We need our own low robot platform for the warehouses: it drives under a rack, lifts it, carries it off and can turn it relative to itself, so a rack keeps its heading while the robot turns. We'll run these ourselves and pay for every repair, so ordinary workshop people must be able to change what wears. Think 300 a year. It's a mid-priced machine: no luxury, but downtime costs us more than a few better parts.

The racks weigh up to 400 kg loaded and are about 1 m square. Their undersides are 310 mm above the floor, with 950 mm clear between the legs both ways. The load's centre stays within 75 mm of the middle and 300 mm above the lifting face. Legs must come at least 20 mm off the floor, in 4 s or less, and half a turn of the rack may take 5 s. We want 2 m/s empty and 1.5 m/s loaded, up 5% ramps, and over 5 mm sills and 30 mm gaps. The robot has to turn on the spot under a rack, park in a 900 x 600 mm bay, and stay under 150 kg for the tail lift. There are position codes on the floor and under the middle of each rack, and it must read both.

A shift is 8 hours, driving about half of it, half of that loaded. Our docks and hand chargers are for 51.2 V packs; the dock's two contacts sit 22 mm apart and 80 mm above the floor. The halls are dry, so IP20 is enough. People walk in the same aisles: it must watch all round, stop within 1.5 m from any speed, and go through ISO 3691-4.

**Design reasoning**

**What the racks and the floor ask**

The underside at 310 mm sets the height. I take 280 mm lowered and a 60 mm stroke, so the load face rises to 340 mm and the legs come 30 mm up. The lifted mass is 400 kg plus about 40 kg of frame, bearing and plate: 440 × 9.81 = 4.3 kN.

With a 130 kg robot, the loaded machine weighs 5.2 kN. A 5% ramp takes 260 N, and rolling at 2% another 104 N. To stop from 2 m/s empty I brake at 2 m/s², which takes 1.0 m. From 1.5 m/s loaded I brake at 1.25 m/s², which takes 0.9 m and needs 530 × 1.25 = 663 N from the drive tyres.

**Keeping the drive wheels on the floor**

Turning on the spot puts the two drive wheels on the middle axis, with casters at the ends. Six wheels on a rigid chassis lose: a 5 mm sill under the casters lifts the drives clear. Drives pressed down by springs alone lose too. At a friction of 0.42 they would need 663 / 0.42 = 1,580 N, and the empty robot weighs only 1,275 N.

So each drive shares a rocker with a front caster. The pivot lies 170 mm ahead of the axle and 112 mm behind the caster, so the tyre takes about 112 / 282 = 40% of what the pivot carries, a little more or less as the caster swivels, and its grip grows with the load. Empty, that is too little. A 220 N coil spring on each rocker's tail adds 220 × 388 / 282 = 303 N to its tyre, less a little that it takes off the pivot. I estimate 960 N on both tyres empty and 1,600 to 2,100 N loaded. The rockers swing ±2.5°, which is ±7 mm at the wheel.

Each wheel has a 400 W braked servo on a 16:1 hub reducer, whose taper roller bearings carry the wheel. Rated torque is 18 N·m, so two 160 mm wheels push 2 × 18 / 0.08 = 450 N, against 364 N on the ramp. At 2 m/s the motor turns at 3,820 rpm of its 5,000. The polyurethane tyre is moulded round a rib on a steel hub and through holes in it, so it needs no bond. A worn tyre changes with its hub, by six screws under a cap.

**Lifting without filling the middle**

A central jack is the simplest lift, but the camera must see the code under the rack through that very place. Four screws leave the middle free, but a belt round them must find its way past drive motors that reach to 37 mm from the centreline. I choose a crank. It rocks the front of two cross shafts, geared pairs turn the rear one the opposite way, and four 60 mm arms raise the frame through links. The arms swing ±30°, which gives the 60 mm.

The crank's dead centres lie 1 mm beyond each end of the stroke, so at rest the brake holds little. In between, the frame rises at most 38 mm per radian: 4.3 kN × 0.038 m = 164 N·m, against the 200:1 reducer's 200 N·m. The drive's torque limit must fall toward the ends, or the linkage would be overloaded there.

An overhung crank would put the rod's 5.1 kN about 27 mm beyond the middle of the reducer's shaft, where its 6.5 kN radial rating no longer holds. So the crank is forked round the rod, and its outer cheek runs on a needle bearing on a stub axle from the left wall. The two seats are bored in line after welding.

The shafts are 30 mm hexagon bars of 42CrMo4. Their flats set arms and gears without keys, and plain tubes space the arms. Arms, links and rod are laser-cut C45. The arms and the rod have pressed-in composite bushes, which the workshop can renew. Two 25 mm posts in self-aligning bushes keep the frame from swaying and take the turning torque.

**Turning the rack**

A slewing ring with 150 outer teeth leaves the centre open. A 30-tooth pinion and a 28:1 reducer make 140:1, so a 200 W servo gives 78 N·m rated at the plate. A 1 m square rack of 400 kg has 67 kg·m², which reaches 60°/s in 0.9 s; half a turn takes 3.9 s. Nothing electric sits on the plate, so it turns endlessly without a slip ring. The drive rises with the frame, and its three cables hang in a rolling loop, clamped at both ends so that nothing bends at a plug.

**Structure and skin**

At 300 a year I want little tooling. The chassis is laser-cut steel: a 6 mm floor and 12 mm walls, welded, with the precise pads and seats machined afterwards. The 150 kg limit allows this, and the weight helps the tyres. The load face is a 10 mm aluminium plate under a 6 mm rubber mat.

The cover is vacuum formed ABS, whose tool costs far less than an injection mould of that size. The brow over each control panel is an undercut for such a tool, so the panel surrounds are separate mouldings bonded in. The corner lights stand on the floor plate behind bonded lenses, so once the top plate is off, the cover lifts off after four screws, and no light has a lead to unplug.

**Seeing, stopping and power**

Two laser scanners at opposite ends cover the full circle. Their protective fields, both bumpers and both stop buttons feed a safety relay, which ramps the drives down, and 1.5 s later cuts their power and sets the brakes. The bumpers stand only 16 mm proud, so the scanners must do the stopping. Two code cameras sit back to back on one bracket, one looking down through the floor and one up through the ring.

The pack is 51.2 V, 20 Ah. The electronics take about 50 W, driving loaded 200 W and empty 65 W. Over the shift that averages 50 + 50 + 16 = 116 W, or 930 Wh of 1,024, before some 35 Wh for lifting. The dock contacts are sunk in a funnel 80 mm up at the rear, and stay dead until the robot has docked. Supply cables from the pack run mainly along the right side, and signals along the left.

**Building and repairing it**

The chassis comes first, then the floor units, the lift reducer with its crank, and the rockers. The shafts go in as one unit between their bearing blocks, then the servo drives on their tray, and the lift frame with its ring and spin drive. The other electronics, battery, wheels, cover and plate follow. The lift motor comes out through a window in the right wall once that rocker is off.

**Against the brief**

- Met by calculation: 60 mm in 2.5 s of the 4 s allowed, as 147° of crank takes 82 motor turns, a mean of 2,000 rpm; half a turn in 3.9 s; 2 and 1.5 m/s; the 5% ramp, though loaded it goes down at only 0.7 m/s.
- 400 kg: within the lift reducer's rating by calculation, with 36 N·m left for friction in bushes and gears, which has still to be worked out; the frame and linkage are to be load tested.
- Leg clearance: met, 30 mm at the middle. An estimated lean of 0.2° takes about 2 mm at the worst leg.
- Size: met, 810 × 545 mm, turning within 825 mm. Mass: met, about 130 kg.
- Chargers: met for voltage and contacts, 51.2 V, 22 mm apart and 80 mm up; I still need the shape and polarity of your plugs. Codes: to be tested, as the upper camera reads through a tinted window.
- Stopping: 1.0 m by calculation, plus reaction time, for which 0.5 m or 0.25 s is left at 2 m/s; the delays of scanner, relay and drives have to be added up. With the load 75 mm aft it needs a friction of 0.42, and down a 5% ramp (663 + 260) / 1,600 = 0.58, so it must be tested on a dusty floor. With the load 75 mm ahead I estimate that the rear casters lift at 1.9 m/s², and that ramp brings the stop to 1.25 + 0.49 = 1.74 m/s², a thin margin. So loaded the controller takes it down ramps, which are marked on its map, at 0.7 m/s, and has the drives brake there at 0.5 m/s²: that takes 0.5 m and 1.4 s, within the relay's 1.5 s, a friction of (265 + 260) / 1,600 = 0.33, and 0.99 m/s² against the 1.9.
- 30 mm gap: to be tested. A 65 mm caster sinks 3.7 mm into it and must climb out again. From a stop there with the load 75 mm aft, that takes about 1,160 N, with no room for a run. The grip for it has to be worked out, and larger casters fitted if it falls short.
- 5 mm sill: to be tested. With the load centred, starting against it takes about 1,030 N of the drives' 1,375 N peak, and a friction of about 0.55. With the load 75 mm aft, the rear casters ask about 1,400 N, more than the drives give, so the controller takes sills rolling, and after a stop against one it backs off for a run.
- 8 hours: missed on one charge by calculation; with an hour at the dock, to be tested. Some 60 Wh is left, and holding both wheel brakes open takes 2 × 7.2 W × 4 h = 58 Wh, before the drives' logic. So the controller sends the robot to the dock for an hour a shift, in one go or several, while it has nothing to drive: at 15 A, which the docks must be checked for, that returns 15 × 51.2 = 768 Wh. With 6 W of logic in each of the four drives, 192 Wh a shift, about 580 Wh stay in hand for the added scanners and the pack's ageing. Without the dock, the shift's 930 + 35 + 58 + 192 = 1,215 Wh empty the pack after 1,024 / 1,215 × 8 = 6.7 h, which is the running time I state.
- Watching all round: missed. When empty, the layout closes the circle, but the scanners look out about 200 mm above the floor and may miss a person lying there. Under a rack its legs shadow them in places. In their place it needs safety scanners of performance level d that look out well below 200 mm, enough of them and so placed that neither body nor legs hide anyone; how many and where has to be worked out, and they cost more.
- IP20: missed as drawn. The floor's 90 × 64 mm camera window and 114 mm caster wells pass the 12.5 mm test ball, and the power board is bare. The openings must be closed, or the board and contactor terminals boxed, and then tested. Cost: not costed; parts and work must be priced at 300 a year before release.
- ISO 3691-4: missed on three points, the rest to be assessed. The scanners may miss a person lying on the floor, their performance level has still to be shown, and the gap under the plate closes from 68 to 8 mm with no sensor. A pressure-sensitive edge must replace the top of the cover's rim, as 8 mm is too little for one above it, and stop the lift before it crushes a hand; its soft travel has to be worked out, and the cover gains a plug.

One point stays open for the workshop: the battery lifts straight out, but only with plate, cover and rear guard off, which is 14 screws before its own four. You must say whether that downtime will do; if not, the battery needs a hatch.

The model below still lacks the safety scanners, the rim's edge and the covers or boxes for IP20, and I won't release it before all three are in.

design.py (build123d, millimetres) builds the pieces and their assembly, and ends with product, the parts list, where each made piece names the folder of its shop programs. Its other words: bodies: what moves as one, the first standing still; joins: how the copies of a body hold; joints: a tree, each at 0 in the pose drawn; stops: copies that meet at the end of a range; loops: pins that close a linkage; couples: gears, screws, belts and cables; rolls: how it runs on the floor; springs: their two ends; cables: drawn only; order: each copy with the way it comes from, and how far; show: about six seconds of the product at work; along: threaded on before the wire is fixed; carries: the load of its use; yearly: how many are made in a year; spec: the ratings, loads, sizes and flows of such a product; drives: what moves each axis; tools: tool points with their payload; unit: two parts of one bought reducer or screw. Part 1 of 5:

FILE: design.py
"""Lifting and rotating warehouse robot, 400 kg. The control panel faces -y; the left wheel is at +x."""

import functools
import math

from build123d import *


SIDES = (1, -1)  # left, right
ENDS = (0, 180)  # front, rear
CLEAR = {3: 3.4, 4: 4.5, 5: 5.5, 6: 6.6, 8: 9}  # clearance holes, ISO 273 medium
PITCH = {3: 0.5, 4: 0.7, 5: 0.8, 6: 1, 8: 1.25, 10: 1.5}
SUNK = 2.24  # head of an ISO 10642 screw over its thread
LEAD_IN, SPIGOT_PLAY, PILOT_PLAY, KEY_ROOM = 0.5, 0.02, 0.1, 0.3

# Outline of the body: bowed ends, and a facet at each corner
BODY_X, BODY_Y, BOW_R = 269, 390, 475
FACET_X, FACET_Y, CORNER_R = 237, 275, 40
BOW_CENTRE = BODY_Y - BOW_R

# Shell
SHELL_T = 3.5  # mean wall, formed from 6.35 mm sheet
SHELL_DRAFT = 1  # the sides lean in to leave the forming tool
SHELL_Z, EAVES_Z, DECK_Z = 58, 153, 184
SHOULDER_R, DECK_EDGE_R = 8, 7
NOSE_ANGLE = 38  # flanks of the nose under each lidar
DECK = dict(nose=28, nose_r=455, bow_r=425, side=219, facet=260, hump_foot=92, hump=259, radii=(15, 30, 15, 15, 25, 20))
EAVES = dict(nose=38, nose_r=484, bow_r=480, side=273, facet=278, hump_foot=101, hump=291, radii=(8, 8, 70, 60, 20, 20))
TURRET_CORNERS, TURRET_R, TURRET_DRAFT = ((45, 235), (193, 91)), 40, 2
TURRET_Z, TURRET_RIM, TURRET_EDGE_R, TURRET_FOOT_R = 256, 10, 8, 3  # open at the top
ARCH_R = 88
POCKET_X, POCKET_Y, POCKET_Z, POCKET_W, POCKET_L, POCKET_RIM_R, POCKET_FOOT_R, POCKET_DRAFT = 109, 333, 176, 20, 54, 7, 3.5, 20  # the shell's screws
SCOOP_Y, SCOOP_Z, BROW_ANGLE = 375, 126, 34  # flat round the panel, and the brow over it
FASCIA_X, FASCIA_Z = 118, 147  # the brow is an undercut, so the scoop is a moulding bonded into the shell
FASCIA_T, LAP, LAP_T, BOND = 3, 5, 1.2, 0.1
OPENING_X, OPENING_Z, OPENING_R = 109, 109, 8
BLANK_SIZE, BLANK_Z, BLANK_LAP = (84, 19), 123, (4, 1.5)  # flush in the opening for the optional depth camera, rear end
LIGHT_ANGLE, LIGHT_REACH = 38, 395  # the way that a corner light faces, and how far out it lies
LIGHT_OUTLINE = ((-80, SHELL_Z), (28, SHELL_Z), (28, 69), (19, 79), (-60, 79), (-80, 66))  # along the corner, and up
LIGHT_R, LED_W, LED_T, LED_Z = 3, 8, 2, 69
CARRIER_PATH, CARRIER_T, CARRIER_BEND_R, CARRIER_H = [(181, -344), (231, -319), (247, -293)], 2, 28, 44  # holds a strip behind each lens

# Bumpers
BUMPER_Y, BUMPER_BOW_R, BUMPER_SIDE, BUMPER_END_Y = 405, 440, 8, 285
BUMPER_H, BUMPER_EDGE_R = 22, 7
BUMPER_WALL, BUMPER_RIB, LIP_ROOM = 1.8, 2.5, 0.3  # hollow, with lips that hook behind a rail, and a rib that works the switch
RAIL_H, RAIL_T, PACKING_H, PACKING_T, RAIL_END, RAIL_HOLE_D = 16, 1.5, 11, 2, 22, 5  # the rail ends so far along the facet
RIBBON_H, RIBBON_T, RIBBON_GAP, RIBBON_LEAD_ANGLE, RIBBON_LEAD_D = 10, 3, 1, 18, 8  # ribbon switch on the rail

# Chassis
FLOOR_Z, FLOOR_T = 25, 6
BED_Z = FLOOR_Z + FLOOR_T
SKIRT_INSET, SKIRT_T, SKIRT_H, SKIRT_ARCH_R, SKIRT_BOW_X = 1, 3, 32.5, 90, 220
SILL_X = 124
WELL_X, WELL_Y, WELL_R, CASTER_WELL_D = 192, 86, 25, 114
PLATE_T, RIB_T = 12, 6
WALL_X, WALL_FRONT_Y, WALL_Y, WALL_Z, TAIL_Z, TAIL_Y, NOSE_Y, NOSE_Z = 174, -203, 220, 133, 118, 325, -240, 114
HAUNCH_Z, FORK_L, FORK_W = 50, 42, 36  # the tail's root is haunched, and the rear caster's pad runs on past it on both sides of the wall
MOTOR_WAY_W, MOTOR_WAY_Z, MOTOR_WAY_R, PLUG_WAY = 65, (45, 121), 8, (8, 22)  # the lift motor goes in and out through the right wall
PAD_Y, PAD_Z, SEAT_STOCK = 95, 135, 1  # the pads under the bearing blocks and the guides' seat are milled in one set-up after welding
WALL_ARCH_Y, WALL_SILL_Z, WALL_ARCH_Z, WALL_ARCH_R = 36, 40, 124, 20
BULKHEAD_Y, BULKHEAD_X, BULKHEAD_Z, BULKHEAD_LOW_Z = 112, 108, 170, 110
RIB_Y, RIB_Z, STAY_Y, STAY_Z = -140, 124, -40, 110
WALL_WAY_AT, WALL_WAY, ACCESS_D = (166, 72), (44, 50, 12), 12  # a cable way: its place, and width, height and radius; holes for a driver
RIB_WAY_X, RIB_WAY = 128, (64, 44, 10)
BULKHEAD_WAY_X, BULKHEAD_WAY_Z, BULKHEAD_WAY_D, BULKHEAD_WINDOW_Z, BULKHEAD_WINDOW = 136, 72, 36, 100, (70, 90, 15)
WALL_IN, WALL_OUT = WALL_X - PLATE_T / 2, WALL_X + PLATE_T / 2

# Drive wheels
WHEEL_D, TYRE_W, TYRE_EDGE_R, TYRE_CROWN, WHEEL_X = 160, 40, 5, 0.5, 261
AXLE_Z = WHEEL_D / 2
HUB_D, HUB_CUP_D, HUB_WEB = 124, 110, 16  # the cup reaches over the reducer
TREAD_T, HUB_RIB_EDGE, KEY_HOLE_D, KEY_HOLES = 7, 1, 5, 12  # the tyre wraps a rib on the hub, and runs through holes in it
HUB_RIB_D = WHEEL_D - 2 * TREAD_T
CAP_D, CAP_T, CAP_BOSS_D, CAP_H, CAP_CIRCLE, CAP_SPIGOT = 92, 2.5, 64, 5.5, 51, 3
HUB_COUNTERBORE, CAP_COUNTERBORE, CAP_RADII, CAP_SPIGOT_D = (11, 7), (8, 2.5), (1.5, 0.4, 2), 23.8
TRIM_T, TRIM_GAP, TRIM_GAP_ANGLE, TRIM_GAP_AT = 1, 5, -42, (52, -8)
MUDGUARD_X, MUDGUARD_W, MUDGUARD_R, MUDGUARD_T, MUDGUARD_FOOT, MUDGUARD_SCREW_Y = 240.5, 43, 90, 1.5, 22, 104

# Servo motors: 60 mm flange, spigot 50, four M5 on 70, shaft 14
SERVO_W, SERVO_SPIGOT_D, SERVO_SPIGOT, SERVO_CIRCLE, SERVO_FLANGE_T = 60, 50, 3, 70, 8
SERVO_SHAFT_D, SERVO_SHAFT_L, SERVO_KEY = 14, 30, 5
SERVO_400_L, SERVO_200_L, SERVO_PLUG = 118, 100, (16, 8, 20)
SERVO_RATED, SERVO_PEAK, SMALL_SERVO_RATED, SMALL_SERVO_PEAK = 1.27, 3.8, 0.64, 1.9  # N m
SUN_D, SUN_HUB_D, SUN_HUB_L = 10, 26, 30

# Hub reducers
WHEEL_RATIO = 16
HUB_REDUCER_BACK, HUB_FLANGE_D, HUB_FLANGE_T, HUB_NOSE_D, HUB_NOSE_L, HUB_CIRCLE = 48, 92, 8, 64, 34, 78
OUTPUT_D, OUTPUT_T, OUTPUT_CIRCLE, OUTPUT_PILOT_D, OUTPUT_PILOT = 56, 8, 42, 24, 3

# Suspension and casters
ROCKER_X, ROCKER_HUB_R, ROCKER_SWING, PIVOT_Y = 209, 46, 2.5, -170
ROCKER_IN = ROCKER_X - PLATE_T / 2
ROCKER_ARM_Z, ROCKER_TAIL_Z, ROCKER_TOP_Z, ROCKER_TAIL_Y, ROCKER_NECK_Y = 60, 100, 110, 89, -236
STOP_PIN_Y, STOP_PIN_D, STOP_NECK_D, STOP_HEAD_D, STOP_PIN_HEAD, STOP_PIN_LEAD = 70, 24, 20, 22, 4, 1.5
STOP_WINDOW_W = 36  # the pin's buffer runs in a window of the side wall
ROCKER_BUFFER, WELD_PLAY = (19.5, 30, PLATE_T), 0.2
STOP_PIN_L = ROCKER_IN + PLATE_T - WALL_IN + STOP_PIN_HEAD
STOP_WINDOW_H = ROCKER_BUFFER[1] + 2 * (STOP_PIN_Y - PIVOT_Y) * math.sin(math.radians(ROCKER_SWING))
PIVOT_D, PIVOT_FLANGE_D, PIVOT_FLANGE_T, PIVOT_CIRCLE, PIVOT_SPIGOT_D, PIVOT_SPIGOT = 25, 66, 8, 52, 20, 10
PIVOT_BUSH = (25, 28, 16.5, 35, 1.5)  # bore, outside, length, flange, flange thickness
BOSS_D, BOSS_L, PIVOT_PLAY = 38, 42, 0.03
BOSS_X = WALL_OUT + PIVOT_FLANGE_T + PIVOT_BUSH[4]
PIVOT_L = BOSS_L + 2 * PIVOT_BUSH[4] + 0.2
RETAINER_D, RETAINER_T = 35, 4
SPRING_Y, SPRING_WIRE, SPRING_D, SPRING_COILS, SPRING_FREE = 106, 3, 30, 8.5, 98  # 4.9 N/mm; it presses each rocker's tail, and so its wheel, down with 220 N
PERCH_Z, PERCH_T, SPRING_SEAT_T, SPRING_PILOT = 61, 8, 2, (23.5, 4)  # the step of the tail that the spring stands on
SPRING_Z, SPRING_L = PERCH_Z + SPRING_SEAT_T, TAIL_Z - PERCH_Z - 2 * SPRING_SEAT_T
SPRING_PLATE_T, SPRING_PLATE_Y, SPRING_PLATE_SCREWS = 8, 98, [(WALL_X, 104), (WALL_X, 115)]
BUFFER_D, BUFFER_H = 25, 20
CASTER_PAD, CASTER_PAD_T, CASTER_HOLES = 80, 12, 64
CASTER_X, CASTER_Y, CASTER_H = ROCKER_IN - CASTER_PAD / 2, 282, 85
CASTER_WHEEL_D, CASTER_WHEEL_W, CASTER_TRAIL, CASTER_PLATE_T, CASTER_RACE_D, CASTER_BLADE = 65, 18, 16, 5, 62, 9

# Lift: a crank rocks two geared shafts, whose arms raise the frame; its dead centres lie 1 beyond each end of the stroke
STROKE, ARM_L, ARM_X, ARM_HUB_R, EYE_R = 60, 60, 130, 25, 13
ARM_SWING = math.degrees(math.asin(STROKE / 2 / ARM_L))
SHAFT_Y, SHAFT_Z, HEX_AF, HEX_PLAY, HEX_LEAD = 45, 165, 30, 0.02, 30  # the flats are ground, so that the rear arms follow the front ones
TIP_Y, TIP_Z = SHAFT_Y + ARM_L * math.cos(math.radians(ARM_SWING)), SHAFT_Z - STROKE / 2
LINK_L, LINK_T, LINK_GAP = 65, 6, 0.5
PIN_D, PIN_PLAY, PIN_PRESS, PIN_HEAD_D, PIN_HEAD, PIN_TIP, EYE_D = 12, 0.03, 0.03, 15, 2.5, 3.5, 14
CLIP_D, CLIP_T, CLIP_SLOT = 11.5, 1, 1.1  # DIN 471, 12 x 1
KEEPER_T, KEEPER_W, KEEPER_BITE, KEEPER_SCREW, KEEPER_PLAY, FRAME_PIN_LEAD = 3, 16, 2.5, 15, 0.2, 1  # the upper pins slide in, and a keeper holds each
LINK_OUT = ARM_X + PLATE_T / 2 + LINK_GAP + LINK_T
LINK_IN = 2 * ARM_X - LINK_OUT
ROD_X = LINK_IN - LINK_GAP - PLATE_T
LEVER_X = ROD_X - LINK_GAP - PLATE_T
GEAR_MODULE, GEAR_TEETH, GEAR_W, GEAR_HUB_D, GEAR_HUB, BACKLASH = 3, 30, 15, 50, 11, 0.1  # a pair at each end, beside the bearings
GEAR_OUT = ARM_X + PLATE_T / 2 + GEAR_HUB + GEAR_W
SPACER_D, SPACER_BORE = 40, 35  # tubes over the hexagon set the arms
SHAFT_BUSH = (25, 28, 21.5, 35, 1.5)
COLLAR_D, COLLAR_L, END_FLOAT, JOURNAL_PLAY, SET_SCREW_L = 29.5, 1, 0.3, 0.03, 10
BLOCK_T, BLOCK_LOBE_R, BLOCK_Y, BLOCK_EAR_T, BLOCK_SCREW_Y, BLOCK_DOWEL_Y = 20, 22, 93, 15, 84, 70
DOWEL_TIGHT = 0.02  # a dowel is pressed into one piece, and slides into the other
DOWEL_DEPTH, THREAD_DEPTH = 8, {3: 8, 4: 10, 5: 13, 6: 18, 8: 18}  # blind holes
BLOCK_IN = WALL_X - BLOCK_T / 2
JOURNAL_D, SHAFT_SHOULDER, SHAFT_END = SHAFT_BUSH[0] - JOURNAL_PLAY, BLOCK_IN - SHAFT_BUSH[4] - END_FLOAT, BLOCK_IN + BLOCK_T - 1
CRANK_Y, CRANK_Z, CRANK_R, CRANK_T, CRANK_HUB_R, CRANK_NOSE_R, ROD_L = -94, 77, 31, 20, 22, 14, 88
CRANK_X, CRANK_RECESS_D = ROD_X - LINK_GAP - CRANK_T, 16
CRANK_HUB_L, CRANK_TIGHT = 20, 0.05  # the hub reaches through the reducer plate, and is shrunk on over the key
CRANK_WEB_R, CRANK_GAP, CHEEK_T, CRANK_BRIDGE = 25, PLATE_T + 2 * LINK_GAP, 18, EYE_R + 1  # the rod works in a fork, whose bridge lies beside its swing
CRANK_W = CRANK_T + CRANK_GAP + CHEEK_T
CRANK_BEARING, CHEEK_LIP_D = (30, 37, 16), 33  # HK 3016 in the outer cheek; it takes 3.2 of the rod's 5.1 kN, and the reducer the rest at mid-shaft
CHEEK_SEAT = (CRANK_BEARING[1] - 0.02, CRANK_BEARING[2])  # N6
STUB_SEAT_D, STUB_FLANGE_D, STUB_FLANGE_T, STUB_CIRCLE, STUB_FACE_D, STUB_PLAY = 32, 58, 8, 46, 60, 0.01  # it runs on a stub axle from the left wall
STUB_X = WALL_OUT - SEAT_STOCK
STUB_L, STUB_RACE = STUB_X - CRANK_X - CRANK_W + CRANK_BEARING[2], CRANK_BEARING[2] + 2
LIFT_RATIO, LIFT_FACE_X, LIFT_REDUCER_L, LIFT_REDUCER_D, LIFT_FLANGE, LIFT_FLANGE_T = 200, 60, 106, 80, 90, 10
LIFT_RATED, LIFT_PEAK = 200, 360  # N m at the crank: the reducer's ratings, to which the drive limits the motor
LIFT_LEVER = 38  # the most that the frame rises for a radian of the crank; toward the dead centres the torque limit falls with this lever
LIFT_PILOT_D, LIFT_CIRCLE, LIFT_NECK_D, LIFT_SHAFT_D, LIFT_KEY, SLOT_W = 60, 100, 35, 25, (8, 3), 46
FRAME_Z, FRAME_X, FRAME_REAR_Y, FRAME_NOSE_Y, FRAME_WINDOW_D = 218, 156, 124, -214, 120
FRAME_TOP = FRAME_Z + PLATE_T
POST_X, POST_D, POST_SEAT, POST_COLLAR_D, POST_COLLAR_T, COLLAR_SINK = 78, 25, 4, 36, 6, 0.5
POST_BOSS_D, POST_BOSS_L, STOP_RING_BORE, STOP_RING_D, STOP_RING_T = 41, 30, 24.5, 32, 5
SLIDE_W, SLIDE_L, SLIDE_T, SLIDE_H, SLIDE_R, SLIDE_HOLES, SLIDE_LIP_D = 58, 45, 44, 24, 3, (44, 28), 27  # guide block
SLIDE_BUSH = (POST_D + 0.04, 35, 40)  # it aligns itself by 0.5 degrees; the loaded frame leans 0.2 at most
SLIDE_SEAT_D, SEAT_Y = SLIDE_BUSH[1] - 0.03, BULKHEAD_Y + SEAT_STOCK  # P7, for the bush's outer sleeve
POST_Y, POST_Z = SEAT_Y - SLIDE_H, BED_Z + BUFFER_H + POST_COLLAR_T
LEDGE_Z = POST_Z + STOP_RING_T + STROKE
POST_L, SLIDE_Z = FRAME_Z + POST_SEAT - POST_Z, LEDGE_Z + SLIDE_L / 2
SWITCH_SIZE, SWITCH_HOLES = (28, 10, 4), 20  # they sense the left post's collar; the post itself lies beyond their free zone, IEC 60947-5-2
GUARD_T, GUARD_BEND_R, GUARD_Z, GUARD_H, GUARD_CORNERS, GUARD_SCREW_X = 1.5, 20, 193, 68, ((37, 218), (175, 83)), 143

# Spin: slewing ring with outer teeth
RING_MODULE, RING_TEETH, PINION_TEETH, SPIN_REDUCER_RATIO = 2, 150, 30, 28
PINION_Y = -RING_MODULE * (RING_TEETH + PINION_TEETH) / 2
RING_BORE, RING_RACE_D, RING_H, RING_STEP, RING_INNER_CIRCLE, RING_OUTER_CIRCLE = 190, 240, 21, 3, 212, 270
RING_COUNTERBORE, WIDE_WASHER = (14, 11), (6.4, 18, 1.6)
RING_SEAT, RING_SEAT_D = 2, 316  # a flat seat round a pilot is milled into the welded frame
RING_Z = FRAME_TOP - RING_SEAT
RING_TOP = RING_Z + RING_STEP + RING_H
PINION_BACKLASH = 0.25  # takes up the run-out of the ring's teeth
PINION_W, PINION_HUB_D, PINION_HUB, PINION_BORE, PINION_KEY = 19, 30, 10, 16, (5, 2)
PINION_Z = RING_TOP - 1 - PINION_W
SPIN_REDUCER_L = 66
ADAPTER_D, ADAPTER_BORE, ADAPTER_SPIGOT, ADAPTER_PILOT, DOWEL_SEAT_D = 304, 100, 2, 4, 8 - DOWEL_TIGHT
HOME_R, HOME_ANGLE, HOME_GAP, HOME_PITCH = 143, -70, 1, 1  # M8 x 1

# Top plate
TOP_Z, TOP_X, TOP_Y, TOP_BOW_R, TOP_CORNER_R = 280, 272.5, 375, 450, 60
MAT_T, MAT_EDGE_R, TOP_T, TOP_INSET = 6, 3, 10, 2
PLATE_Z = TOP_Z - MAT_T - TOP_T
TOP_CIRCLE, TOP_SCREWS, TOP_COUNTERBORE, TOP_DOWEL_Y, TOP_DOWEL_D = 178, 8, (14, 3), 143, 8.2
PATCH, PATCH_Y, PATCH_R, INLAY_T = (126, 68), 296, 4, 4
INLAY = (PATCH[0] - 0.6, PATCH[1] - 0.6)
BEZEL_D, WINDOW_D, WINDOW_T, BEZEL_BORE, BEZEL_NOTCH = 118, 100, 3, 92, (6, 1)
BEZEL_Z, BEZEL_H = PLATE_Z + ADAPTER_PILOT, 11

# Panels and lidars
PANEL_Y, PANEL_T, PANEL_BEND_R, PANEL_REACH, PANEL_FOOT, PANEL_FOOT_X, PANEL_SCREW_X = 358, 3, 3, 12, 24, 95, 60
PANEL_PITCH, PANEL_ROW_Z, STOP_Z = 42, 85, 80
FUNNEL_SIZE, FUNNEL_MOUTH, FUNNEL_THROAT, FUNNEL_OUT, THROAT_L, FUNNEL_BACK = (112, 40), (106, 34), (44, 20), 17, 9, 15
FUNNEL_Z, FUNNEL_SCREW_X, CONTACT_X, CONTACT_D, CONTACT_H, CONTACT_STUD = 80, 61, 11, 14, 5, 16
CONTACT_EDGE_R, PANEL_SCREW_EDGE, FUNNEL_EAR_T = 2, 7, 3
SOCKET_FLANGE, SOCKET_HOLES, SOCKET_CAP = (32, 32, 3), 24, (27, 13)  # the rear charging socket
CONTACT_AF, CONTACT_KEY = 15, 2  # a hexagon sunk in the funnel keeps each contact from turning
THIN_NUT, LUG_W, LUG_T, LUG_REACH, LUG_D, LUG_BARREL = 3, 10, 1.7, 18, 5.5, 8  # a ring terminal lies between two nuts on each contact
LIDAR_Y, LIDAR_W, LIDAR_BODY_H, LIDAR_HEAD_D, LIDAR_HEAD_H, LIDAR_HOLES = 341, 50, 35, 47, 36, 40
LIDAR_OPENING, SHELL_HOLE_D, SPOT_FACE = (LIDAR_W + 2, LIDAR_W + 2, 4), 6, (11, 0.3)
LIDAR_Z, LIDAR_DOWEL, LIDAR_DOWEL_D, LIDAR_COLLAR = 152.5, 40, 3, (48, 5)
BRIDGE_T, BRIDGE_POST_AT, BRIDGE_POST_D, BRIDGE_SPIGOT, BRIDGE_WAY_D = 4, (128, 345), 20, (10, 3.5), 20  # each lidar has a bridge and posts of its own
BRIDGE_Z = LIDAR_Z - BRIDGE_T
SHELL_POST_D, SHELL_POST_L, SHELL_POST_NOSE = 14, POCKET_Z - SHELL_T - BED_Z, 2

# Battery and electronics
UNIT_FOOT = 3  # the lugs of the bought units
BATTERY, BATTERY_Y, BATTERY_VOLTS = (236, 158, 146), 234, 51.2  # it lifts straight out, between the slewing ring and the rear lidar
BATTERY_NOTCH, BATTERY_STOP, HANDLE_POCKET, HANDLE_BAR, SOCKET_BAY = 16, (120, 20), (110, 56, 28), (16, 8), 24  # a screw stands in a notch at each corner
LOAD_SOCKET, DATA_SOCKET, CHARGE_SOCKET = (268, 160), (86, 160), (-58, 124)  # y and z on its right side; x and z on its front and its back
TRAY_T, TRAY_X, TRAY_FRONT_Y, TRAY_BACK_Y, TRAY_NOTCH = 3, 240, -312, -126, (66, -296)
TRAY_SCREWS = [(s * WALL_X, y) for s in SIDES for y in (-133, -226)]
CLINCH = {3: (4.2, 6.3, 1.5), 4: (5.4, 7.9, 2)}  # self-clinching nuts: hole, body and its height
SHELF_X, SHELF_Y, SHELF_SCREWS_Y = (122, 239), (122, 318), (128, 312)
SHELF_HOLES, SHELF_CENTRE = (100, 150), (180, 220)
DRIVE_SIZE, DRIVE_HOLES = (147, 77, 30), 136
DRIVES = [(s * 142, y) for y in (-180, -272) for s in SIDES]  # left wheel, right wheel, spin, lift
CONTROLLER = (114, 168, 36)
BOARD, BOARD_Y, BOARD_R, BOARD_T, BOARD_LIFT = (110, 120), 240, 3, 1.6, 8
BOARD_SCREWS = [(s * SHELF_HOLES[0] / 2, y) for s in SIDES for y in (SHELF_CENTRE[1] + SHELF_HOLES[1] / 2 - BOARD_Y, -30)]
BOARD_INLET, BOARD_LOOP = ((2, 39), (2, 17)), ((-42, 20), (-42, 0))  # screw terminals: battery plus and minus; to and from the contactor
OUTLET_Y, OUTLET_PITCH, OUTLET_REACH = -52, 16, 14  # the plugs lie flat, and face the front
FUSE_Y, FUSE_H = -29, 11  # a 6.3 x 32 cartridge fuse lies in two clips behind each plug
OUTLETS = [((k - 2.5) * OUTLET_PITCH, OUTLET_Y) for k in range(6)]  # brake chopper, right wheel, lift, left wheel, spin, converter
CONVERTER, CONVERTER_AT, CONVERTER_HOLES = (161, 68, 36), (0, -276), 151
RELAY, RELAY_AT, RELAY_HOLES = (85, 56, 25), (76, -195), 75
CONTACTORS, CONTACTOR_HOLES, CONTACTOR_D, CONTACTOR_H = ((-240, 232), (-144, 175)), 54, 40, 56  # for the drives, and for the dock contacts
CHOPPER, CHOPPER_AT, CHOPPER_HOLES = (80, 56, 30), (-228, 156), 70
BACKUP, BACKUP_AT, BACKUP_HOLES = (85, 56, 36), (-100, -195), 75  # feeds the brake release
SPEAKER_AT, SPEAKER_HOLES, SPEAKER_D, SOUND_CIRCLE, SOUND_HOLE_D = (228, 172), 60, 50, 26, 7
ANTENNA_X, ANTENNA_H, ANTENNA_STUD = 65, 24, 11
CAMERA, CAMERA_HOLES, FLOOR_WINDOW = (40, 40, 26), 54, (90, 64, 8)  # from 100 above the ground it sees 120 x 80
BRACKET_T, BRACKET_W, BRACKET_H, BRACKET_Y, BRACKET_FOOT = 4, 68, 100, 45, 30  # carries both cameras, back to back

# Cable ducts
DUCT_T, DUCT_W, DUCT_L, DUCT_LEGS, DUCT_Z, DUCT_SCREW_Z, DUCT_SCREW_PITCH = 1.5, 34, 160, (19, 35), 139, 151, 24
BAR_T, BAR_L, BAR_Y, BAR_FOOT, BAR_H = 1.5, 364, -123, 17, 36  # a fence between the lift's arms and the cables that cross the robot
TIE_SLOT, TIE_PITCH, TIE_Z = (6, 2.5), 70, (9, 31)

# The spin drive's three cables hang in a rolling loop, from a saddle on the lift frame to one under the drive tray
LOOP_CABLES, LOOP_X = ((7, 6), (5, -2), (3, -8)), (-41, 53)  # diameter, and place outward from the saddle's middle; the moving and the fixed saddle
SADDLE, SADDLE_HOLES, SADDLE_GRIP = (40, 9, 11), 30, 0.4
CABLE_ARM_W, CABLE_ARM_L, CABLE_ARM_Y, CABLE_ARM_HOLES = 10, 75, -226, (45, 67)
CABLE_ARM_X, LOOP_Z = LOOP_X[1] - SADDLE[0] / 2, WALL_Z - CABLE_ARM_W - STROKE / 2  # the loop's centre, lowered
HANGER_T, HANGER_KNEES, HANGER_HOLES = 3, (195, 155), 26


# ---------------------------------------------------------------- places and outlines

UP = (Align.CENTER, Align.CENTER, Align.MIN)
DOWN = (Align.CENTER, Align.CENTER, Align.MAX)
FLIP = Rot(180, 0, 0)


def sin(angle):
    return math.sin(math.radians(angle))


def cos(angle):
    return math.cos(math.radians(angle))


def tan(angle):
    return math.tan(math.radians(angle))


def circle_of(diameter, count, start=0, at=(0, 0)):
    return [(at[0] + diameter / 2 * cos(start + 360 * k / count), at[1] + diameter / 2 * sin(start + 360 * k / count)) for k in range(count)]


def square_of(across, along=None, at=(0, 0)):
    return [(at[0] + i * across / 2, at[1] + j * (along or across) / 2) for i in SIDES for j in SIDES]


def pair_of(pitch, angle=0, at=(0, 0)):
    return circle_of(pitch, 2, angle, at)


def shifted(points, x, y):
    return [(x + u, y + v) for u, v in points]


def outward(side, x, y=0, z=0):
    """A place on that side of the robot whose own z points out along x, and whose own y points up."""
    return Location(Plane((side * x, y, z), x_dir=(0, side, 0), z_dir=(side, 0, 0)))


def lengthwise(x, y=0, z=0):
    """A place for a plate that stands along the robot: its x is the robot's y, its y is up."""
    return outward(1, x, y, z)


def crosswise(y, x=0, z=0):
    """A place for a plate that stands across the robot: its y is up, its z points to the front."""
    return Location(Plane((x, y, z), x_dir=(1, 0, 0), z_dir=(0, -1, 0)))


def radial(radius, angle, z):
    """A place on a hub's rim, facing out."""
    return Rot(0, 0, angle) * Pos(radius, 0, z) * Rot(0, 90, 0)


def bow(x, radius=BOW_R, centre=BOW_CENTRE):
    return centre + math.sqrt(radius**2 - x**2)


def on_bow(point, angle, radius, centre=BOW_CENTRE):
    """Where a line from the point, at that angle, meets the bow."""
    x, y = point[0], point[1] - centre
    along = x * cos(angle) + y * sin(angle)
    run = -along + math.copysign(math.sqrt(along**2 - x * x - y * y + radius**2), along)
    return point[0] + run * cos(angle), point[1] + run * sin(angle)


def crank_angle(lift):
    """The crank's angle from +y, upward, that holds the frame so far above its lowest place."""
    dy, dz = -TIP_Y - CRANK_Y, TIP_Z + lift - CRANK_Z
    reach = math.hypot(dy, dz)
    return math.degrees(math.atan2(dz, dy) - math.acos((CRANK_R**2 + reach**2 - ROD_L**2) / (2 * CRANK_R * reach)))


SERVO_SCREWS, LIFT_SCREWS, PIVOT_SCREWS = circle_of(SERVO_CIRCLE, 4, 45), circle_of(LIFT_CIRCLE, 4, 45), circle_of(PIVOT_CIRCLE, 4, 45)
STUB_SCREWS, MUDGUARD_SCREWS = circle_of(STUB_CIRCLE, 4), square_of(2 * MUDGUARD_X, 2 * MUDGUARD_SCREW_Y)
CABLE_ARM_SCREWS = [(CABLE_ARM_X + along, CABLE_ARM_Y) for along in CABLE_ARM_HOLES]
HUB_SCREWS, WHEEL_SCREWS = (circle_of(d, 6) for d in (HUB_CIRCLE, OUTPUT_CIRCLE))
RING_SCREWS, ADAPTER_SCREWS = (circle_of(d, 8, 22.5) for d in (RING_INNER_CIRCLE, RING_OUTER_CIRCLE))
CAP_SCREWS, PLATE_SCREWS = circle_of(CAP_CIRCLE, 3, 90), circle_of(TOP_CIRCLE, TOP_SCREWS)
FACET_ANGLE = math.degrees(math.atan2(bow(FACET_X) - FACET_Y, FACET_X - BODY_X))
KEY_HOLE_PLACES = circle_of((HUB_D + HUB_RIB_D) / 2, KEY_HOLES, 15)
FRAME_CLAMPS = circle_of((FRAME_WINDOW_D + RING_BORE) / 2, 4, 45)  # they hold the lift frame on the mill
HOME = (HOME_R * cos(HOME_ANGLE), HOME_R * sin(HOME_ANGLE))
POSTS = [(s * POST_X, POST_Y) for s in SIDES]
CASTERS = [(s * x, y) for x, y in ((CASTER_X, -CASTER_Y), (WALL_X, CASTER_Y)) for s in SIDES]
POCKETS = [(s * POCKET_X, y) for y in (-POCKET_Y, POCKET_Y) for s in SIDES]
BRIDGE_POSTS = [(s * BRIDGE_POST_AT[0], e * BRIDGE_POST_AT[1]) for e in (-1, 1) for s in SIDES]
PANEL_SCREWS = [(s * PANEL_SCREW_X, e * (PANEL_Y - PANEL_FOOT + PANEL_SCREW_EDGE)) for e in (-1, 1) for s in SIDES]
BATTERY_SCREWS = square_of(BATTERY[0] - BATTERY_NOTCH, BATTERY[1] - BATTERY_NOTCH, (0, BATTERY_Y))
BRACKET_SCREWS = pair_of(BRACKET_W - 20, 0, (0, BRACKET_Y + BRACKET_FOOT - 8))
FLOOR_UNIT_SCREWS = [
    *pair_of(CONVERTER_HOLES, 0, CONVERTER_AT), *pair_of(RELAY_HOLES, 90, RELAY_AT), *pair_of(SPEAKER_HOLES, 90, SPEAKER_AT),
    *pair_of(CHOPPER_HOLES, 90, CHOPPER_AT), *pair_of(BACKUP_HOLES, 90, BACKUP_AT), *(p for at in CONTACTORS for p in pair_of(CONTACTOR_HOLES, 90, at)),
]
SLIDE_SCREWS = [p for x, _ in POSTS for p in square_of(*SLIDE_HOLES, (x, SLIDE_Z))]
SWITCHES = [(POST_X, POST_Z - POST_COLLAR_T / 2 + lift) for lift in (0, STROKE)]
DRIVE_SCREWS = [p for at in DRIVES for p in pair_of(DRIVE_HOLES, 0, at)]
SHELF_NUTS = square_of(*SHELF_HOLES, SHELF_CENTRE) + [(SHELF_CENTRE[0] + x, BOARD_Y + y) for x, y in BOARD_SCREWS if y < 0]
CORNERS = [(s, e) for e in (-1, 1) for s in SIDES]  # front left, front right, rear left, rear right
CRANK_LOW = crank_angle(0)
CRANK_PIN = (CRANK_Y + CRANK_R * cos(CRANK_LOW), CRANK_Z + CRANK_R * sin(CRANK_LOW))
ROD_ANGLE = math.degrees(math.atan2(TIP_Z - CRANK_PIN[1], -TIP_Y - CRANK_PIN[0]))
GUARD_SLOPE = math.degrees(math.atan2(GUARD_CORNERS[0][1] - GUARD_CORNERS[1][1], GUARD_CORNERS[1][0] - GUARD_CORNERS[0][0]))


def on_guard(x):
    """The y of the guard's slanted inner face, and of the frame's edge, at x."""
    return GUARD_CORNERS[1][1] + (GUARD_CORNERS[1][0] - x) * tan(GUARD_SLOPE)


def guard_screw(side, end, out=0, z=0):
    """A place on the frame's slanted edge, facing out."""
    way = Vector(side * sin(GUARD_SLOPE), end * cos(GUARD_SLOPE))
    return Location(Plane(Vector(side * GUARD_SCREW_X, end * on_guard(GUARD_SCREW_X), z) + way * out, z_dir=way))


def rounded(corners):
    """A polygon through (x, y) or (x, y, corner radius)."""
    with BuildSketch() as sketch:
        points = [c[:2] for c in corners]
        turns_left = sum(a[0] * b[1] - a[1] * b[0] for a, b in zip(points, points[1:] + points[:1])) > 0
        Polygon(*(points if turns_left else points[::-1]), align=None)
        for x, y, radius in (c for c in corners if len(c) == 3 and c[2]):
            fillet(sketch.vertices().sort_by_distance((x, y, 0))[0], radius)
    return sketch.sketch


def both_sides(half):
    """The corners of a half outline, and their mirror images."""
    return [*half, *((-c[0], *c[1:]) for c in reversed(half))]


def outline(quarter, inset=0):
    """An outline that is symmetric both ways, from its corners between the y and the x axis: (x, y, corner radius, radius of the arc that leads there or 0)."""
    arcs = [0, *(c[3] for c in quarter[:0:-1])]
    half = [*quarter, *((x, -y, r, arc) for (x, y, r, _), arc in zip(quarter[::-1], arcs))]
    ring = half + [(-x, -y, r, arc) for x, y, r, arc in half]
    with BuildSketch() as sketch:
        with BuildLine():
            for start, end in zip(ring[-1:] + ring, ring):
                RadiusArc(end[:2], start[:2], -end[3]) if end[3] else Line(end[:2], start[:2])
        make_face()
        for x, y, radius, _ in (c for c in quarter if c[2]):
            fillet([v for v in sketch.vertices() if math.dist((abs(v.X), abs(v.Y)), (x, y)) < 0.01], radius)
        if inset:
            offset(amount=-inset)
    face = sketch.face()
    return Sketch([face if face.normal_at().Z > 0 else -face])


def body_plan(inset=0):
    return outline([(FACET_X, bow(FACET_X), CORNER_R, BOW_R), (BODY_X, FACET_Y, CORNER_R, 0)], inset)


def skirt_plan(inset):
    """The body's outline with a short straight between the rolled bow and the bent corner."""
    x, y = SKIRT_BOW_X, bow(SKIRT_BOW_X)
    slope = -x / (y - BOW_CENTRE)
    corner_x = (FACET_Y - y + slope * x - tan(FACET_ANGLE) * BODY_X) / (slope - tan(FACET_ANGLE))
    return outline([(x, y, 0, BOW_R), (corner_x, y + slope * (corner_x - x), CORNER_R, 0), (BODY_X, FACET_Y, CORNER_R, 0)], inset)


def roof_plan(inset, nose, nose_r, bow_r, side, facet, hump_foot, hump, radii):
    """A level line of the shell's slope: nose, bow, corner facet, side, and the hump over the wheel."""
    tip = (nose, bow(nose, nose_r))
    points = [tip, on_bow(tip, -NOSE_ANGLE, bow_r), on_bow((side, facet), FACET_ANGLE, bow_r), (side, facet), (side, hump_foot), (hump, hump_foot - hump + side)]
    return outline([(*p, r, arc) for p, r, arc in zip(points, radii, (nose_r, 0, bow_r, 0, 0, 0))], inset)


def turret_plan(inset=0):
    return outline([(*c, TURRET_R, 0) for c in TURRET_CORNERS], inset)


def top_plan(inset=0):
    return outline([(TOP_X, bow(TOP_X, TOP_BOW_R, TOP_Y - TOP_BOW_R), TOP_CORNER_R, TOP_BOW_R)], inset)


def bent_section(path, thickness, radius):
    """The section of a bent strip: the path is one face, and the metal lies to its left."""
    ways = [(Vector(b) - Vector(a)).normalized() for a, b in zip(path, path[1:])]
    near, far = [], []
    for point, before, after in zip(path, ways[:1] + ways, ways + ways[-1:]):
        shift = Vector(0, 0, 1).cross(before + after) * (thickness / (1 + before.dot(after)))
        turn = before.cross(after).Z
        near.append((*point, 0 if abs(turn) < 1e-6 else radius + thickness * (turn > 0)))
        far.append((point[0] + shift.X, point[1] + shift.Y, 0 if abs(turn) < 1e-6 else radius + thickness * (turn < 0)))
    return rounded(near + far[::-1])


def lever_outline(hub_r, length, eye_r):
    """Two round ends and their tangents."""
    lean = math.degrees(math.acos((hub_r - eye_r) / length))
    hub, eye = (hub_r * cos(lean), hub_r * sin(lean)), (length + eye_r * cos(lean), eye_r * sin(lean))
    with BuildSketch() as sketch:
        with BuildLine():
            ThreePointArc(hub, (-hub_r, 0), (hub[0], -hub[1]))
            Line((hub[0], -hub[1]), (eye[0], -eye[1]))
            ThreePointArc((eye[0], -eye[1]), (length + eye_r, 0), eye)
            Line(eye, hub)
        make_face()
    return sketch.sketch


def hexagon(across_flats, turn=0):
    with BuildSketch() as sketch:
        RegularPolygon(across_flats / 2, 6, major_radius=False, rotation=turn)
    return sketch.sketch


def gear_outline(module, teeth, first_tooth, backlash=BACKLASH):
    """Involute spur teeth, 20 degrees."""
    pitch_r = module * teeth / 2
    base_r, tip_r, root_r = pitch_r * cos(20), pitch_r + module, pitch_r - 1.25 * module
    foot_r = max(base_r, root_r + 0.3 * module)

    def half_tooth(r):
        pressure = math.degrees(math.acos(base_r / r))
        return 90 / teeth - math.degrees(backlash / 2 / pitch_r) + math.degrees(tan(20) - tan(pressure)) - 20 + pressure

    def at(r, angle):
        return r * cos(angle), r * sin(angle)

    edges = []
    for k in range(teeth):
        middle, step = first_tooth + 360 * k / teeth, 360 / teeth
        rising = [at(r, middle - half_tooth(r)) for r in (foot_r, pitch_r, tip_r)]
        falling = [at(r, middle + half_tooth(r)) for r in (tip_r, pitch_r, foot_r)]
        root = [falling[-1], at(root_r - 0.03 * module, middle + step / 2), at(foot_r, middle + step - half_tooth(foot_r))]
        edges += [Edge.make_three_point_arc(*arc) for arc in (rising, [rising[-1], at(tip_r, middle), falling[0]], falling, root)]
    return Sketch([Face(Wire(edges))])


def turned(*corners):
    """The half section of a round piece, as (radius, z), ready to revolve about z."""
    return Plane.XZ * rounded(corners)


def holes(points, diameter):
    """Round holes in the sketch at hand."""
    with Locations(*points):
        Circle(diameter / 2, mode=Mode.SUBTRACT)


def bores(places, diameter, depth):
    """Holes in the part at hand, each down the z of its place."""
    with Locations(*places):
        Cylinder(diameter / 2, depth, align=DOWN, mode=Mode.SUBTRACT)


def dowel_holes(places, diameter):
    """Blind holes that end in the drill's point."""
    with Locations(*(place * Pos(0, 0, -DOWEL_DEPTH - 0.5) * FLIP for place in places)):
        Cone(diameter / 2, 0, 0.3 * diameter, align=UP, mode=Mode.SUBTRACT)
    bores(places, diameter, DOWEL_DEPTH + 0.5)


def countersinks(places, size, depth, sink=0):
    """Holes for ISO 10642 screws in the part at hand, each down the z of its place."""
    with Locations(*places):
        CounterSinkHole(CLEAR[size] / 2, SUNK * size / 2 + sink, depth, 90)


def at_height(points, z):
    return [(x, y, z) for x, y in points]


# ---------------------------------------------------------------- shell, lights and bumpers

SKIN_FOOT_Z = SHELL_Z - 12  # the skin runs on below the trim line, as the forming tool does
FASCIA_PLANE = Plane((0, -SCOOP_Y, 0), x_dir=(1, 0, 0), z_dir=(0, -1, 0))


def light_plane(side):
    """Faces out of the front corner on that side."""
    way = Vector(side * sin(LIGHT_ANGLE), -cos(LIGHT_ANGLE))
    return Plane(way * LIGHT_REACH, x_dir=(cos(LIGHT_ANGLE), side * sin(LIGHT_ANGLE), 0), z_dir=way)


@functools.cache
def side_wall(inset):
    """All that lies inside the shell's upright wall, so far in from its outer face."""
    with BuildPart() as wall:
        extrude(Pos(0, 0, SKIN_FOOT_Z) * body_plan(inset - (SHELL_Z - SKIN_FOOT_Z) * tan(SHELL_DRAFT)), DECK_Z, taper=SHELL_DRAFT)
    return wall.part


@functools.cache
def skin(inset):
    """The shell's outer body; with an inset of one wall, the room inside it."""
    deck_z, eaves = DECK_Z - inset, Pos(0, 0, EAVES_Z - inset) * roof_plan(inset / 3, **EAVES)
    with BuildPart() as body:
        loft([eaves, Pos(0, 0, deck_z) * roof_plan(inset / 3, **DECK)], ruled=True)
        extrude(eaves, -EAVES_Z)
        fillet(body.faces().sort_by(Axis.Z)[-1].edges(), DECK_EDGE_R - inset)
        add(side_wall(inset), mode=Mode.INTERSECT)
        upright = [f for f in body.faces() if abs(f.normal_at().Z) < 0.05]
        fillet([e for f in upright for e in f.edges() if e.bounding_box().min.Z > EAVES_Z - SHOULDER_R], SHOULDER_R - inset)
        extrude(Pos(0, 0, deck_z) * turret_plan(inset), TURRET_Z - DECK_Z, taper=TURRET_DRAFT)
        deck = max(body.faces().filter_by(Plane.XY).filter_by_position(Axis.Z, deck_z - 0.1, deck_z + 0.1), key=lambda f: f.area)
        fillet(deck.inner_wires()[0].edges(), TURRET_FOOT_R + inset)
        fillet(body.faces().sort_by(Axis.Z)[-1].edges(), TURRET_EDGE_R - inset)
        add([Pos(x, y + math.copysign((POCKET_L - POCKET_W) / 2, y), POCKET_Z - inset) * screw_pocket(inset) for x, y in POCKETS], mode=Mode.SUBTRACT)
        fillet(body.edges(Select.NEW), POCKET_RIM_R - inset)
    return body.part


def screw_pocket(inset):
    with BuildPart() as pocket:
        grow = 2 * inset * tan(45 - POCKET_DRAFT / 2)
        with BuildSketch():
            SlotOverall(POCKET_L + grow, POCKET_W + grow, rotation=90)
        extrude(amount=DECK_Z - POCKET_Z + 4, taper=-POCKET_DRAFT)
        fillet(pocket.faces().sort_by(Axis.Z)[0].edges(), POCKET_FOOT_R + inset)
    return pocket.part


def fascia_outline(grow=0, foot=SHELL_Z):
    """The scoop's edge, seen from the end."""
    with BuildSketch() as sketch:
        with BuildLine():
            x, z = FASCIA_X + grow, SCOOP_Z + grow
            ThreePointArc((x, z), (0, FASCIA_Z + grow), (-x, z))
            Polyline((-x, z), (-x, foot), (x, foot), (x, z))
        make_face()
        fillet(sketch.vertices().group_by(Axis.Y)[-1], OPENING_R + grow)
    return sketch.sketch


def light_outline(side, grow=0, foot=SHELL_Z):
    """A corner light's edge, seen from outside."""
    with BuildSketch() as sketch:
        add(rounded([(side * u, SKIN_FOOT_Z) if z == SHELL_Z else (side * u, z, LIGHT_R + 1) for u, z in LIGHT_OUTLINE]))
        if grow:
            offset(amount=grow)
        split(bisect_by=Plane.XZ.offset(-foot), keep=Keep.BOTTOM)
    return sketch.sketch


def make_shell():
    with BuildPart() as shell:
        add(skin(0))
        add(skin(SHELL_T), mode=Mode.SUBTRACT)
        split(bisect_by=Plane.XY.offset(SHELL_Z))
        with BuildSketch(Plane.XY.offset(TURRET_Z - SHELL_T - 1)):
            add(turret_plan(TURRET_RIM))
        extrude(amount=2 * SHELL_T, mode=Mode.SUBTRACT)
        with BuildSketch(Plane.XY.offset(POCKET_Z - 2 * SHELL_T)):
            with Locations(*pair_of(2 * LIDAR_Y, 90)):
                RectangleRounded(*LIDAR_OPENING)
            with Locations(*POCKETS):
                Circle(SHELL_HOLE_D / 2)
        extrude(amount=DECK_Z - POCKET_Z + 3 * SHELL_T, mode=Mode.SUBTRACT)
        bores(at_height(POCKETS, POCKET_Z), *SPOT_FACE)
        bores([outward(s, BODY_X + 1, 0, AXLE_Z) for s in SIDES], 2 * ARCH_R, 10)
        windows = [FASCIA_PLANE.offset(-10) * fascia_outline(0, SKIN_FOOT_Z), *(light_plane(s).offset(-20) * light_outline(s, 0, SKIN_FOOT_Z) for s in SIDES)]
        for turn in ENDS:
            for window in windows:
                extrude(Rot(0, 0, turn) * window, 45, mode=Mode.SUBTRACT)
    return shell.part


def scoop(inset):
    """What the scoop takes from the end of the body, in the fascia's own frame."""
    knee = SCOOP_Z + inset * tan(BROW_ANGLE / 2)
    with BuildPart() as cut:
        section = rounded([(-inset, 0), (40, 0), (40, knee + (40 + inset) / tan(BROW_ANGLE)), (-inset, knee, 10 + inset)])
        extrude(Plane.ZY * section, BODY_X, both=True)
    return cut.part

def behind_fascia():
    """All that lies behind the fascia: its mould's core."""
    with BuildPart() as room:
        add(FASCIA_PLANE.location.inverse() * side_wall(SHELL_T + BOND + LAP_T))
        add(scoop(FASCIA_T), mode=Mode.SUBTRACT)
    return room.part


def make_fascia():
    """Scoop and brow round a panel, with a lap that is bonded behind the shell."""
    home = FASCIA_PLANE.location.inverse()
    with BuildPart() as lap:
        extrude(Pos(0, 0, -10) * fascia_outline(LAP), 30, taper=1)
        add(home * side_wall(SHELL_T + BOND), mode=Mode.INTERSECT)
    with BuildPart() as fascia:
        extrude(Pos(0, 0, -10) * fascia_outline(-BOND), 30, taper=1)
        add(home * side_wall(0), mode=Mode.INTERSECT)
        add(lap.part)
        add(scoop(0), mode=Mode.SUBTRACT)
        add(behind_fascia(), mode=Mode.SUBTRACT)
        extrude(Pos(0, 0, -10) * rounded(both_sides([(OPENING_X, SKIN_FOOT_Z), (OPENING_X, OPENING_Z, OPENING_R)])), 30, taper=-1, mode=Mode.SUBTRACT)
    return fascia.part


def blank_outline(grow):
    with BuildSketch() as sketch:
        with Locations((0, BLANK_Z)):
            SlotOverall(BLANK_SIZE[0] + 2 * grow, BLANK_SIZE[1] + 2 * grow)
    return sketch.sketch


def make_rear_fascia():
    with BuildPart() as fascia:
        add(make_fascia())
        extrude(Pos(0, 0, -FASCIA_T - 1) * blank_outline(0), 15, taper=-1, mode=Mode.SUBTRACT)
    return fascia.part


def make_camera_blank():
    """A plug, with a lap that is bonded behind the rear fascia."""
    lap, back = BLANK_LAP[0], FASCIA_T + BOND + BLANK_LAP[1]
    with BuildPart() as blank:
        extrude(Pos(0, 0, -back) * blank_outline(lap), 15)
        add(scoop(FASCIA_T + BOND), mode=Mode.SUBTRACT)
        extrude(Pos(0, 0, -back) * blank_outline(-0.3), back)
        extrude(blank_outline(-0.3), 15, mode=Mode.SUBTRACT)
    return blank.part


def behind_lens(side):
    """All that lies behind a lens, in its own frame: its mould's core."""
    return light_plane(side).location.inverse() * side_wall(SHELL_T + BOND + LAP_T)


def make_lens(side):
    """Flush in its notch, with a lap that is bonded behind the shell."""
    home = light_plane(side).location.inverse()
    with BuildPart() as lap:
        extrude(Pos(0, 0, -20) * light_outline(side, LAP), 45, taper=0.6)
        add(home * side_wall(SHELL_T + BOND), mode=Mode.INTERSECT)
    with BuildPart() as lens:
        extrude(Pos(0, 0, -20) * light_outline(side, -BOND), 45, taper=0.6)
        add(home * side_wall(0), mode=Mode.INTERSECT)
        add(lap.part)
        add(behind_lens(side), mode=Mode.SUBTRACT)
    return lens.part


def make_left_lens():
    return make_lens(1)


def make_right_lens():
    return make_lens(-1)


def make_light_carrier():
    """Stands on the floor plate behind a lens, so that no lead goes to the shell"""
    with BuildPart() as carrier:
        extrude(bent_section(CARRIER_PATH, CARRIER_T, CARRIER_BEND_R), CARRIER_H)
    return carrier.part


def make_led_strip():
    """Its back is stuck to the carrier's outer face, and it shines out through the lens"""
    with BuildPart() as strip:
        extrude(bent_section(CARRIER_PATH[::-1], LED_T, CARRIER_BEND_R + CARRIER_T), LED_W)
    return strip.part


def bumper_stretch(plan):
    """What a plan has between the two ends of the front rail."""
    for s in SIDES:
        way = Vector(s * cos(FACET_ANGLE), -sin(FACET_ANGLE))
        plan = split(plan, Plane(Vector(s * BODY_X, -FACET_Y) + way * RAIL_END, z_dir=way), mode=Mode.PRIVATE)
    return plan


def band(stand_off, thickness, height):
    """A strip along the front skirt, so far off it, at the middle of the bumper's height."""
    with BuildPart() as strip:
        with BuildSketch(Plane.XY.offset((BUMPER_H - height) / 2)):
            add(bumper_stretch(skirt_plan(SKIRT_INSET - stand_off - thickness)))
            add(skirt_plan(SKIRT_INSET - stand_off), mode=Mode.SUBTRACT)
        extrude(amount=height)
    return strip.part


def ribbon_lead(radius, z):
    """Where the ribbon switch's lead passes the front bow, facing out."""
    return Pos(0, -BOW_CENTRE) * radial(radius, -90 - RIBBON_LEAD_ANGLE, z)


def make_rail_packing():
    with BuildPart() as packing:
        add(band(0, PACKING_T, PACKING_H))
        bores([ribbon_lead(BOW_R + 5, BUMPER_H / 2)], RAIL_HOLE_D, 10)
    return packing.part


def make_bumper_rail():
    with BuildPart() as rail:
        add(band(PACKING_T, RAIL_T, RAIL_H))
        bores([ribbon_lead(BOW_R + 5, BUMPER_H / 2)], RAIL_HOLE_D, 10)
    return rail.part


def bumper_body(inset):
    """The front bumper's outer body; with an inset of one wall, the room inside it."""
    centre, side_x = BUMPER_Y - BUMPER_BOW_R, BODY_X + BUMPER_SIDE / sin(FACET_ANGLE)
    corner = on_bow((side_x, FACET_Y), FACET_ANGLE, BUMPER_BOW_R, centre)
    plan = outline([(*corner, CORNER_R + BUMPER_SIDE, BUMPER_BOW_R), (side_x + 40 / tan(180 - FACET_ANGLE), FACET_Y - 40, CORNER_R, 0)], inset)
    with BuildPart() as body:
        extrude(Pos(0, 0, inset) * plan, BUMPER_H - 2 * inset)
        fillet(body.faces().filter_by(Plane.XY).edges(), BUMPER_EDGE_R - inset)
        split(bisect_by=Plane.XZ.offset(BUMPER_END_Y + inset))
    return body.part


def bumper_hollow():
    """All that lies inside the bumper's wall, but for its two lips and its rib."""
    lip = (BUMPER_H - PACKING_H) / 2 - LIP_ROOM
    rib_stand_off = PACKING_T + RAIL_T + RIBBON_T + RIBBON_GAP
    with BuildPart() as rib:
        with Locations((0, 0, BUMPER_H / 2)):
            Box(2 * SKIRT_BOW_X, 2 * BUMPER_Y, BUMPER_RIB)
        extrude(skirt_plan(SKIRT_INSET - rib_stand_off), BUMPER_H, mode=Mode.SUBTRACT)
    with BuildPart() as hollow:
        add(bumper_body(BUMPER_WALL))
        for z in (0, BUMPER_H - lip):
            extrude(Pos(0, 0, z) * skirt_plan(SKIRT_INSET - BUMPER_WALL), lip, mode=Mode.SUBTRACT)
        add(rib.part, mode=Mode.SUBTRACT)
    return hollow.part


def make_bumper():
    with BuildPart() as bumper:
        add(bumper_body(0))
        add(bumper_hollow(), mode=Mode.SUBTRACT)
        extrude(skirt_plan(SKIRT_INSET), BUMPER_H, mode=Mode.SUBTRACT)
    return bumper.part


def make_ribbon_switch():
    return band(PACKING_T + RAIL_T, RIBBON_T, RIBBON_H)


# ---------------------------------------------------------------- chassis weldment


def make_floor():
    with BuildPart() as floor:
        with BuildSketch() as plan:
            add(skirt_plan(SKIRT_INSET + SKIRT_T))
            with Locations(*pair_of(2 * BODY_X)):
                RectangleRounded(2 * (BODY_X - WELL_X), 2 * WELL_Y, WELL_R, mode=Mode.SUBTRACT)  # wheel wells
            holes(CASTERS, CASTER_WELL_D)
            RectangleRounded(*FLOOR_WINDOW, mode=Mode.SUBTRACT)
            holes([SPEAKER_AT, *circle_of(SOUND_CIRCLE, 4, 45, SPEAKER_AT)], SOUND_HOLE_D)
            holes(POSTS, 6)
            holes(BATTERY_SCREWS, 5)
            holes(PANEL_SCREWS + FLOOR_UNIT_SCREWS + BRACKET_SCREWS + MUDGUARD_SCREWS, 4)
        extrude(plan.sketch, FLOOR_T)
        countersinks([Pos(x, y) * FLIP for x, y in POCKETS], 5, FLOOR_T)
        countersinks([Pos(x, y) * FLIP for x, y in BRIDGE_POSTS], 6, FLOOR_T)
    return floor.part


def motor_way():
    """Passes the lift motor with its plugs, and lets it rise over the skirt."""
    (low, high), (reach, width), r = MOTOR_WAY_Z, PLUG_WAY, MOTOR_WAY_R
    front, back = CRANK_Y - MOTOR_WAY_W / 2, CRANK_Y + MOTOR_WAY_W / 2
    notch = [(front, CRANK_Z + width / 2, 3), (front - reach, CRANK_Z + width / 2, 4), (front - reach, CRANK_Z - width / 2, 4), (front, CRANK_Z - width / 2, 3)]
    return rounded([(front, low, r), (back, low, r), (back, high, r), (front, high, r), *notch])


def side_wall_outline(side, pad_z):
    caster_z, root_y = CASTER_H + CASTER_PAD_T, CASTER_Y - CASTER_PAD / 2
    with BuildSketch() as wall:
        add(rounded([
            (WALL_FRONT_Y, BED_Z), (WALL_Y, BED_Z), (WALL_Y, HAUNCH_Z, 20), (root_y, CASTER_H), (root_y, caster_z), (TAIL_Y, caster_z), (TAIL_Y, TAIL_Z, 3),
            (PAD_Y, TAIL_Z, SPRING_PLATE_Y - PAD_Y), (PAD_Y, pad_z), (-PAD_Y, pad_z), (-PAD_Y, WALL_Z), (NOSE_Y, WALL_Z, 3), (NOSE_Y, NOSE_Z, 3),
            (WALL_FRONT_Y, NOSE_Z, 10),
        ]))
        add(rounded(both_sides([(WALL_ARCH_Y, WALL_SILL_Z, WALL_ARCH_R), (WALL_ARCH_Y, WALL_ARCH_Z, WALL_ARCH_R)])), mode=Mode.SUBTRACT)
        with Locations(WALL_WAY_AT):
            RectangleRounded(*WALL_WAY, mode=Mode.SUBTRACT)
        with Locations((STOP_PIN_Y, AXLE_Z)):
            RectangleRounded(STOP_WINDOW_W, STOP_WINDOW_H, WALL_WAY[2], mode=Mode.SUBTRACT)
        holes([(PIVOT_Y, AXLE_Z)], PIVOT_SPIGOT_D)
        holes(shifted(PIVOT_SCREWS, PIVOT_Y, AXLE_Z), 6)
        if side > 0:
            holes(shifted(LIFT_SCREWS, CRANK_Y, CRANK_Z), ACCESS_D)  # for the lift reducer's screws
            holes([(CRANK_Y, CRANK_Z)], STUB_SEAT_D)
            holes(shifted(STUB_SCREWS, CRANK_Y, CRANK_Z), 6)
        else:
            add(motor_way(), mode=Mode.SUBTRACT)
    return wall.sketch


def on_edge(places, z):
    """Places on the top edge of a plate that stands along the robot."""
    return [Pos(y, z, PLATE_T / 2) * Rot(-90, 0, 0) for y in places]


def make_side_wall(side):
    """Carries a rocker's pivot and spring, a bearing block and a rear caster; the drive motor passes through its window."""
    with BuildPart() as wall:
        extrude(side_wall_outline(side, PAD_Z), PLATE_T)
        bores(on_edge([s * BLOCK_SCREW_Y for s in SIDES], PAD_Z), 6, THREAD_DEPTH[6])
        dowel_holes(on_edge([s * BLOCK_DOWEL_Y for s in SIDES], PAD_Z), 6 - DOWEL_TIGHT)
        bores(on_edge([y for _, y in SPRING_PLATE_SCREWS], TAIL_Z), 5, THREAD_DEPTH[5])
        bores(on_edge([y for x, y in TRAY_SCREWS if x > 0], WALL_Z) + on_edge(SHELF_SCREWS_Y, TAIL_Z), 4, THREAD_DEPTH[4])
        if side > 0:
            bores([(CRANK_Y, CRANK_Z, PLATE_T)], STUB_FACE_D, SEAT_STOCK)  # faced and bored after welding, in line with the reducer's seat
    return wall.part


def make_left_side_wall():
    return make_side_wall(1)


def make_right_side_wall():
    return make_side_wall(-1)
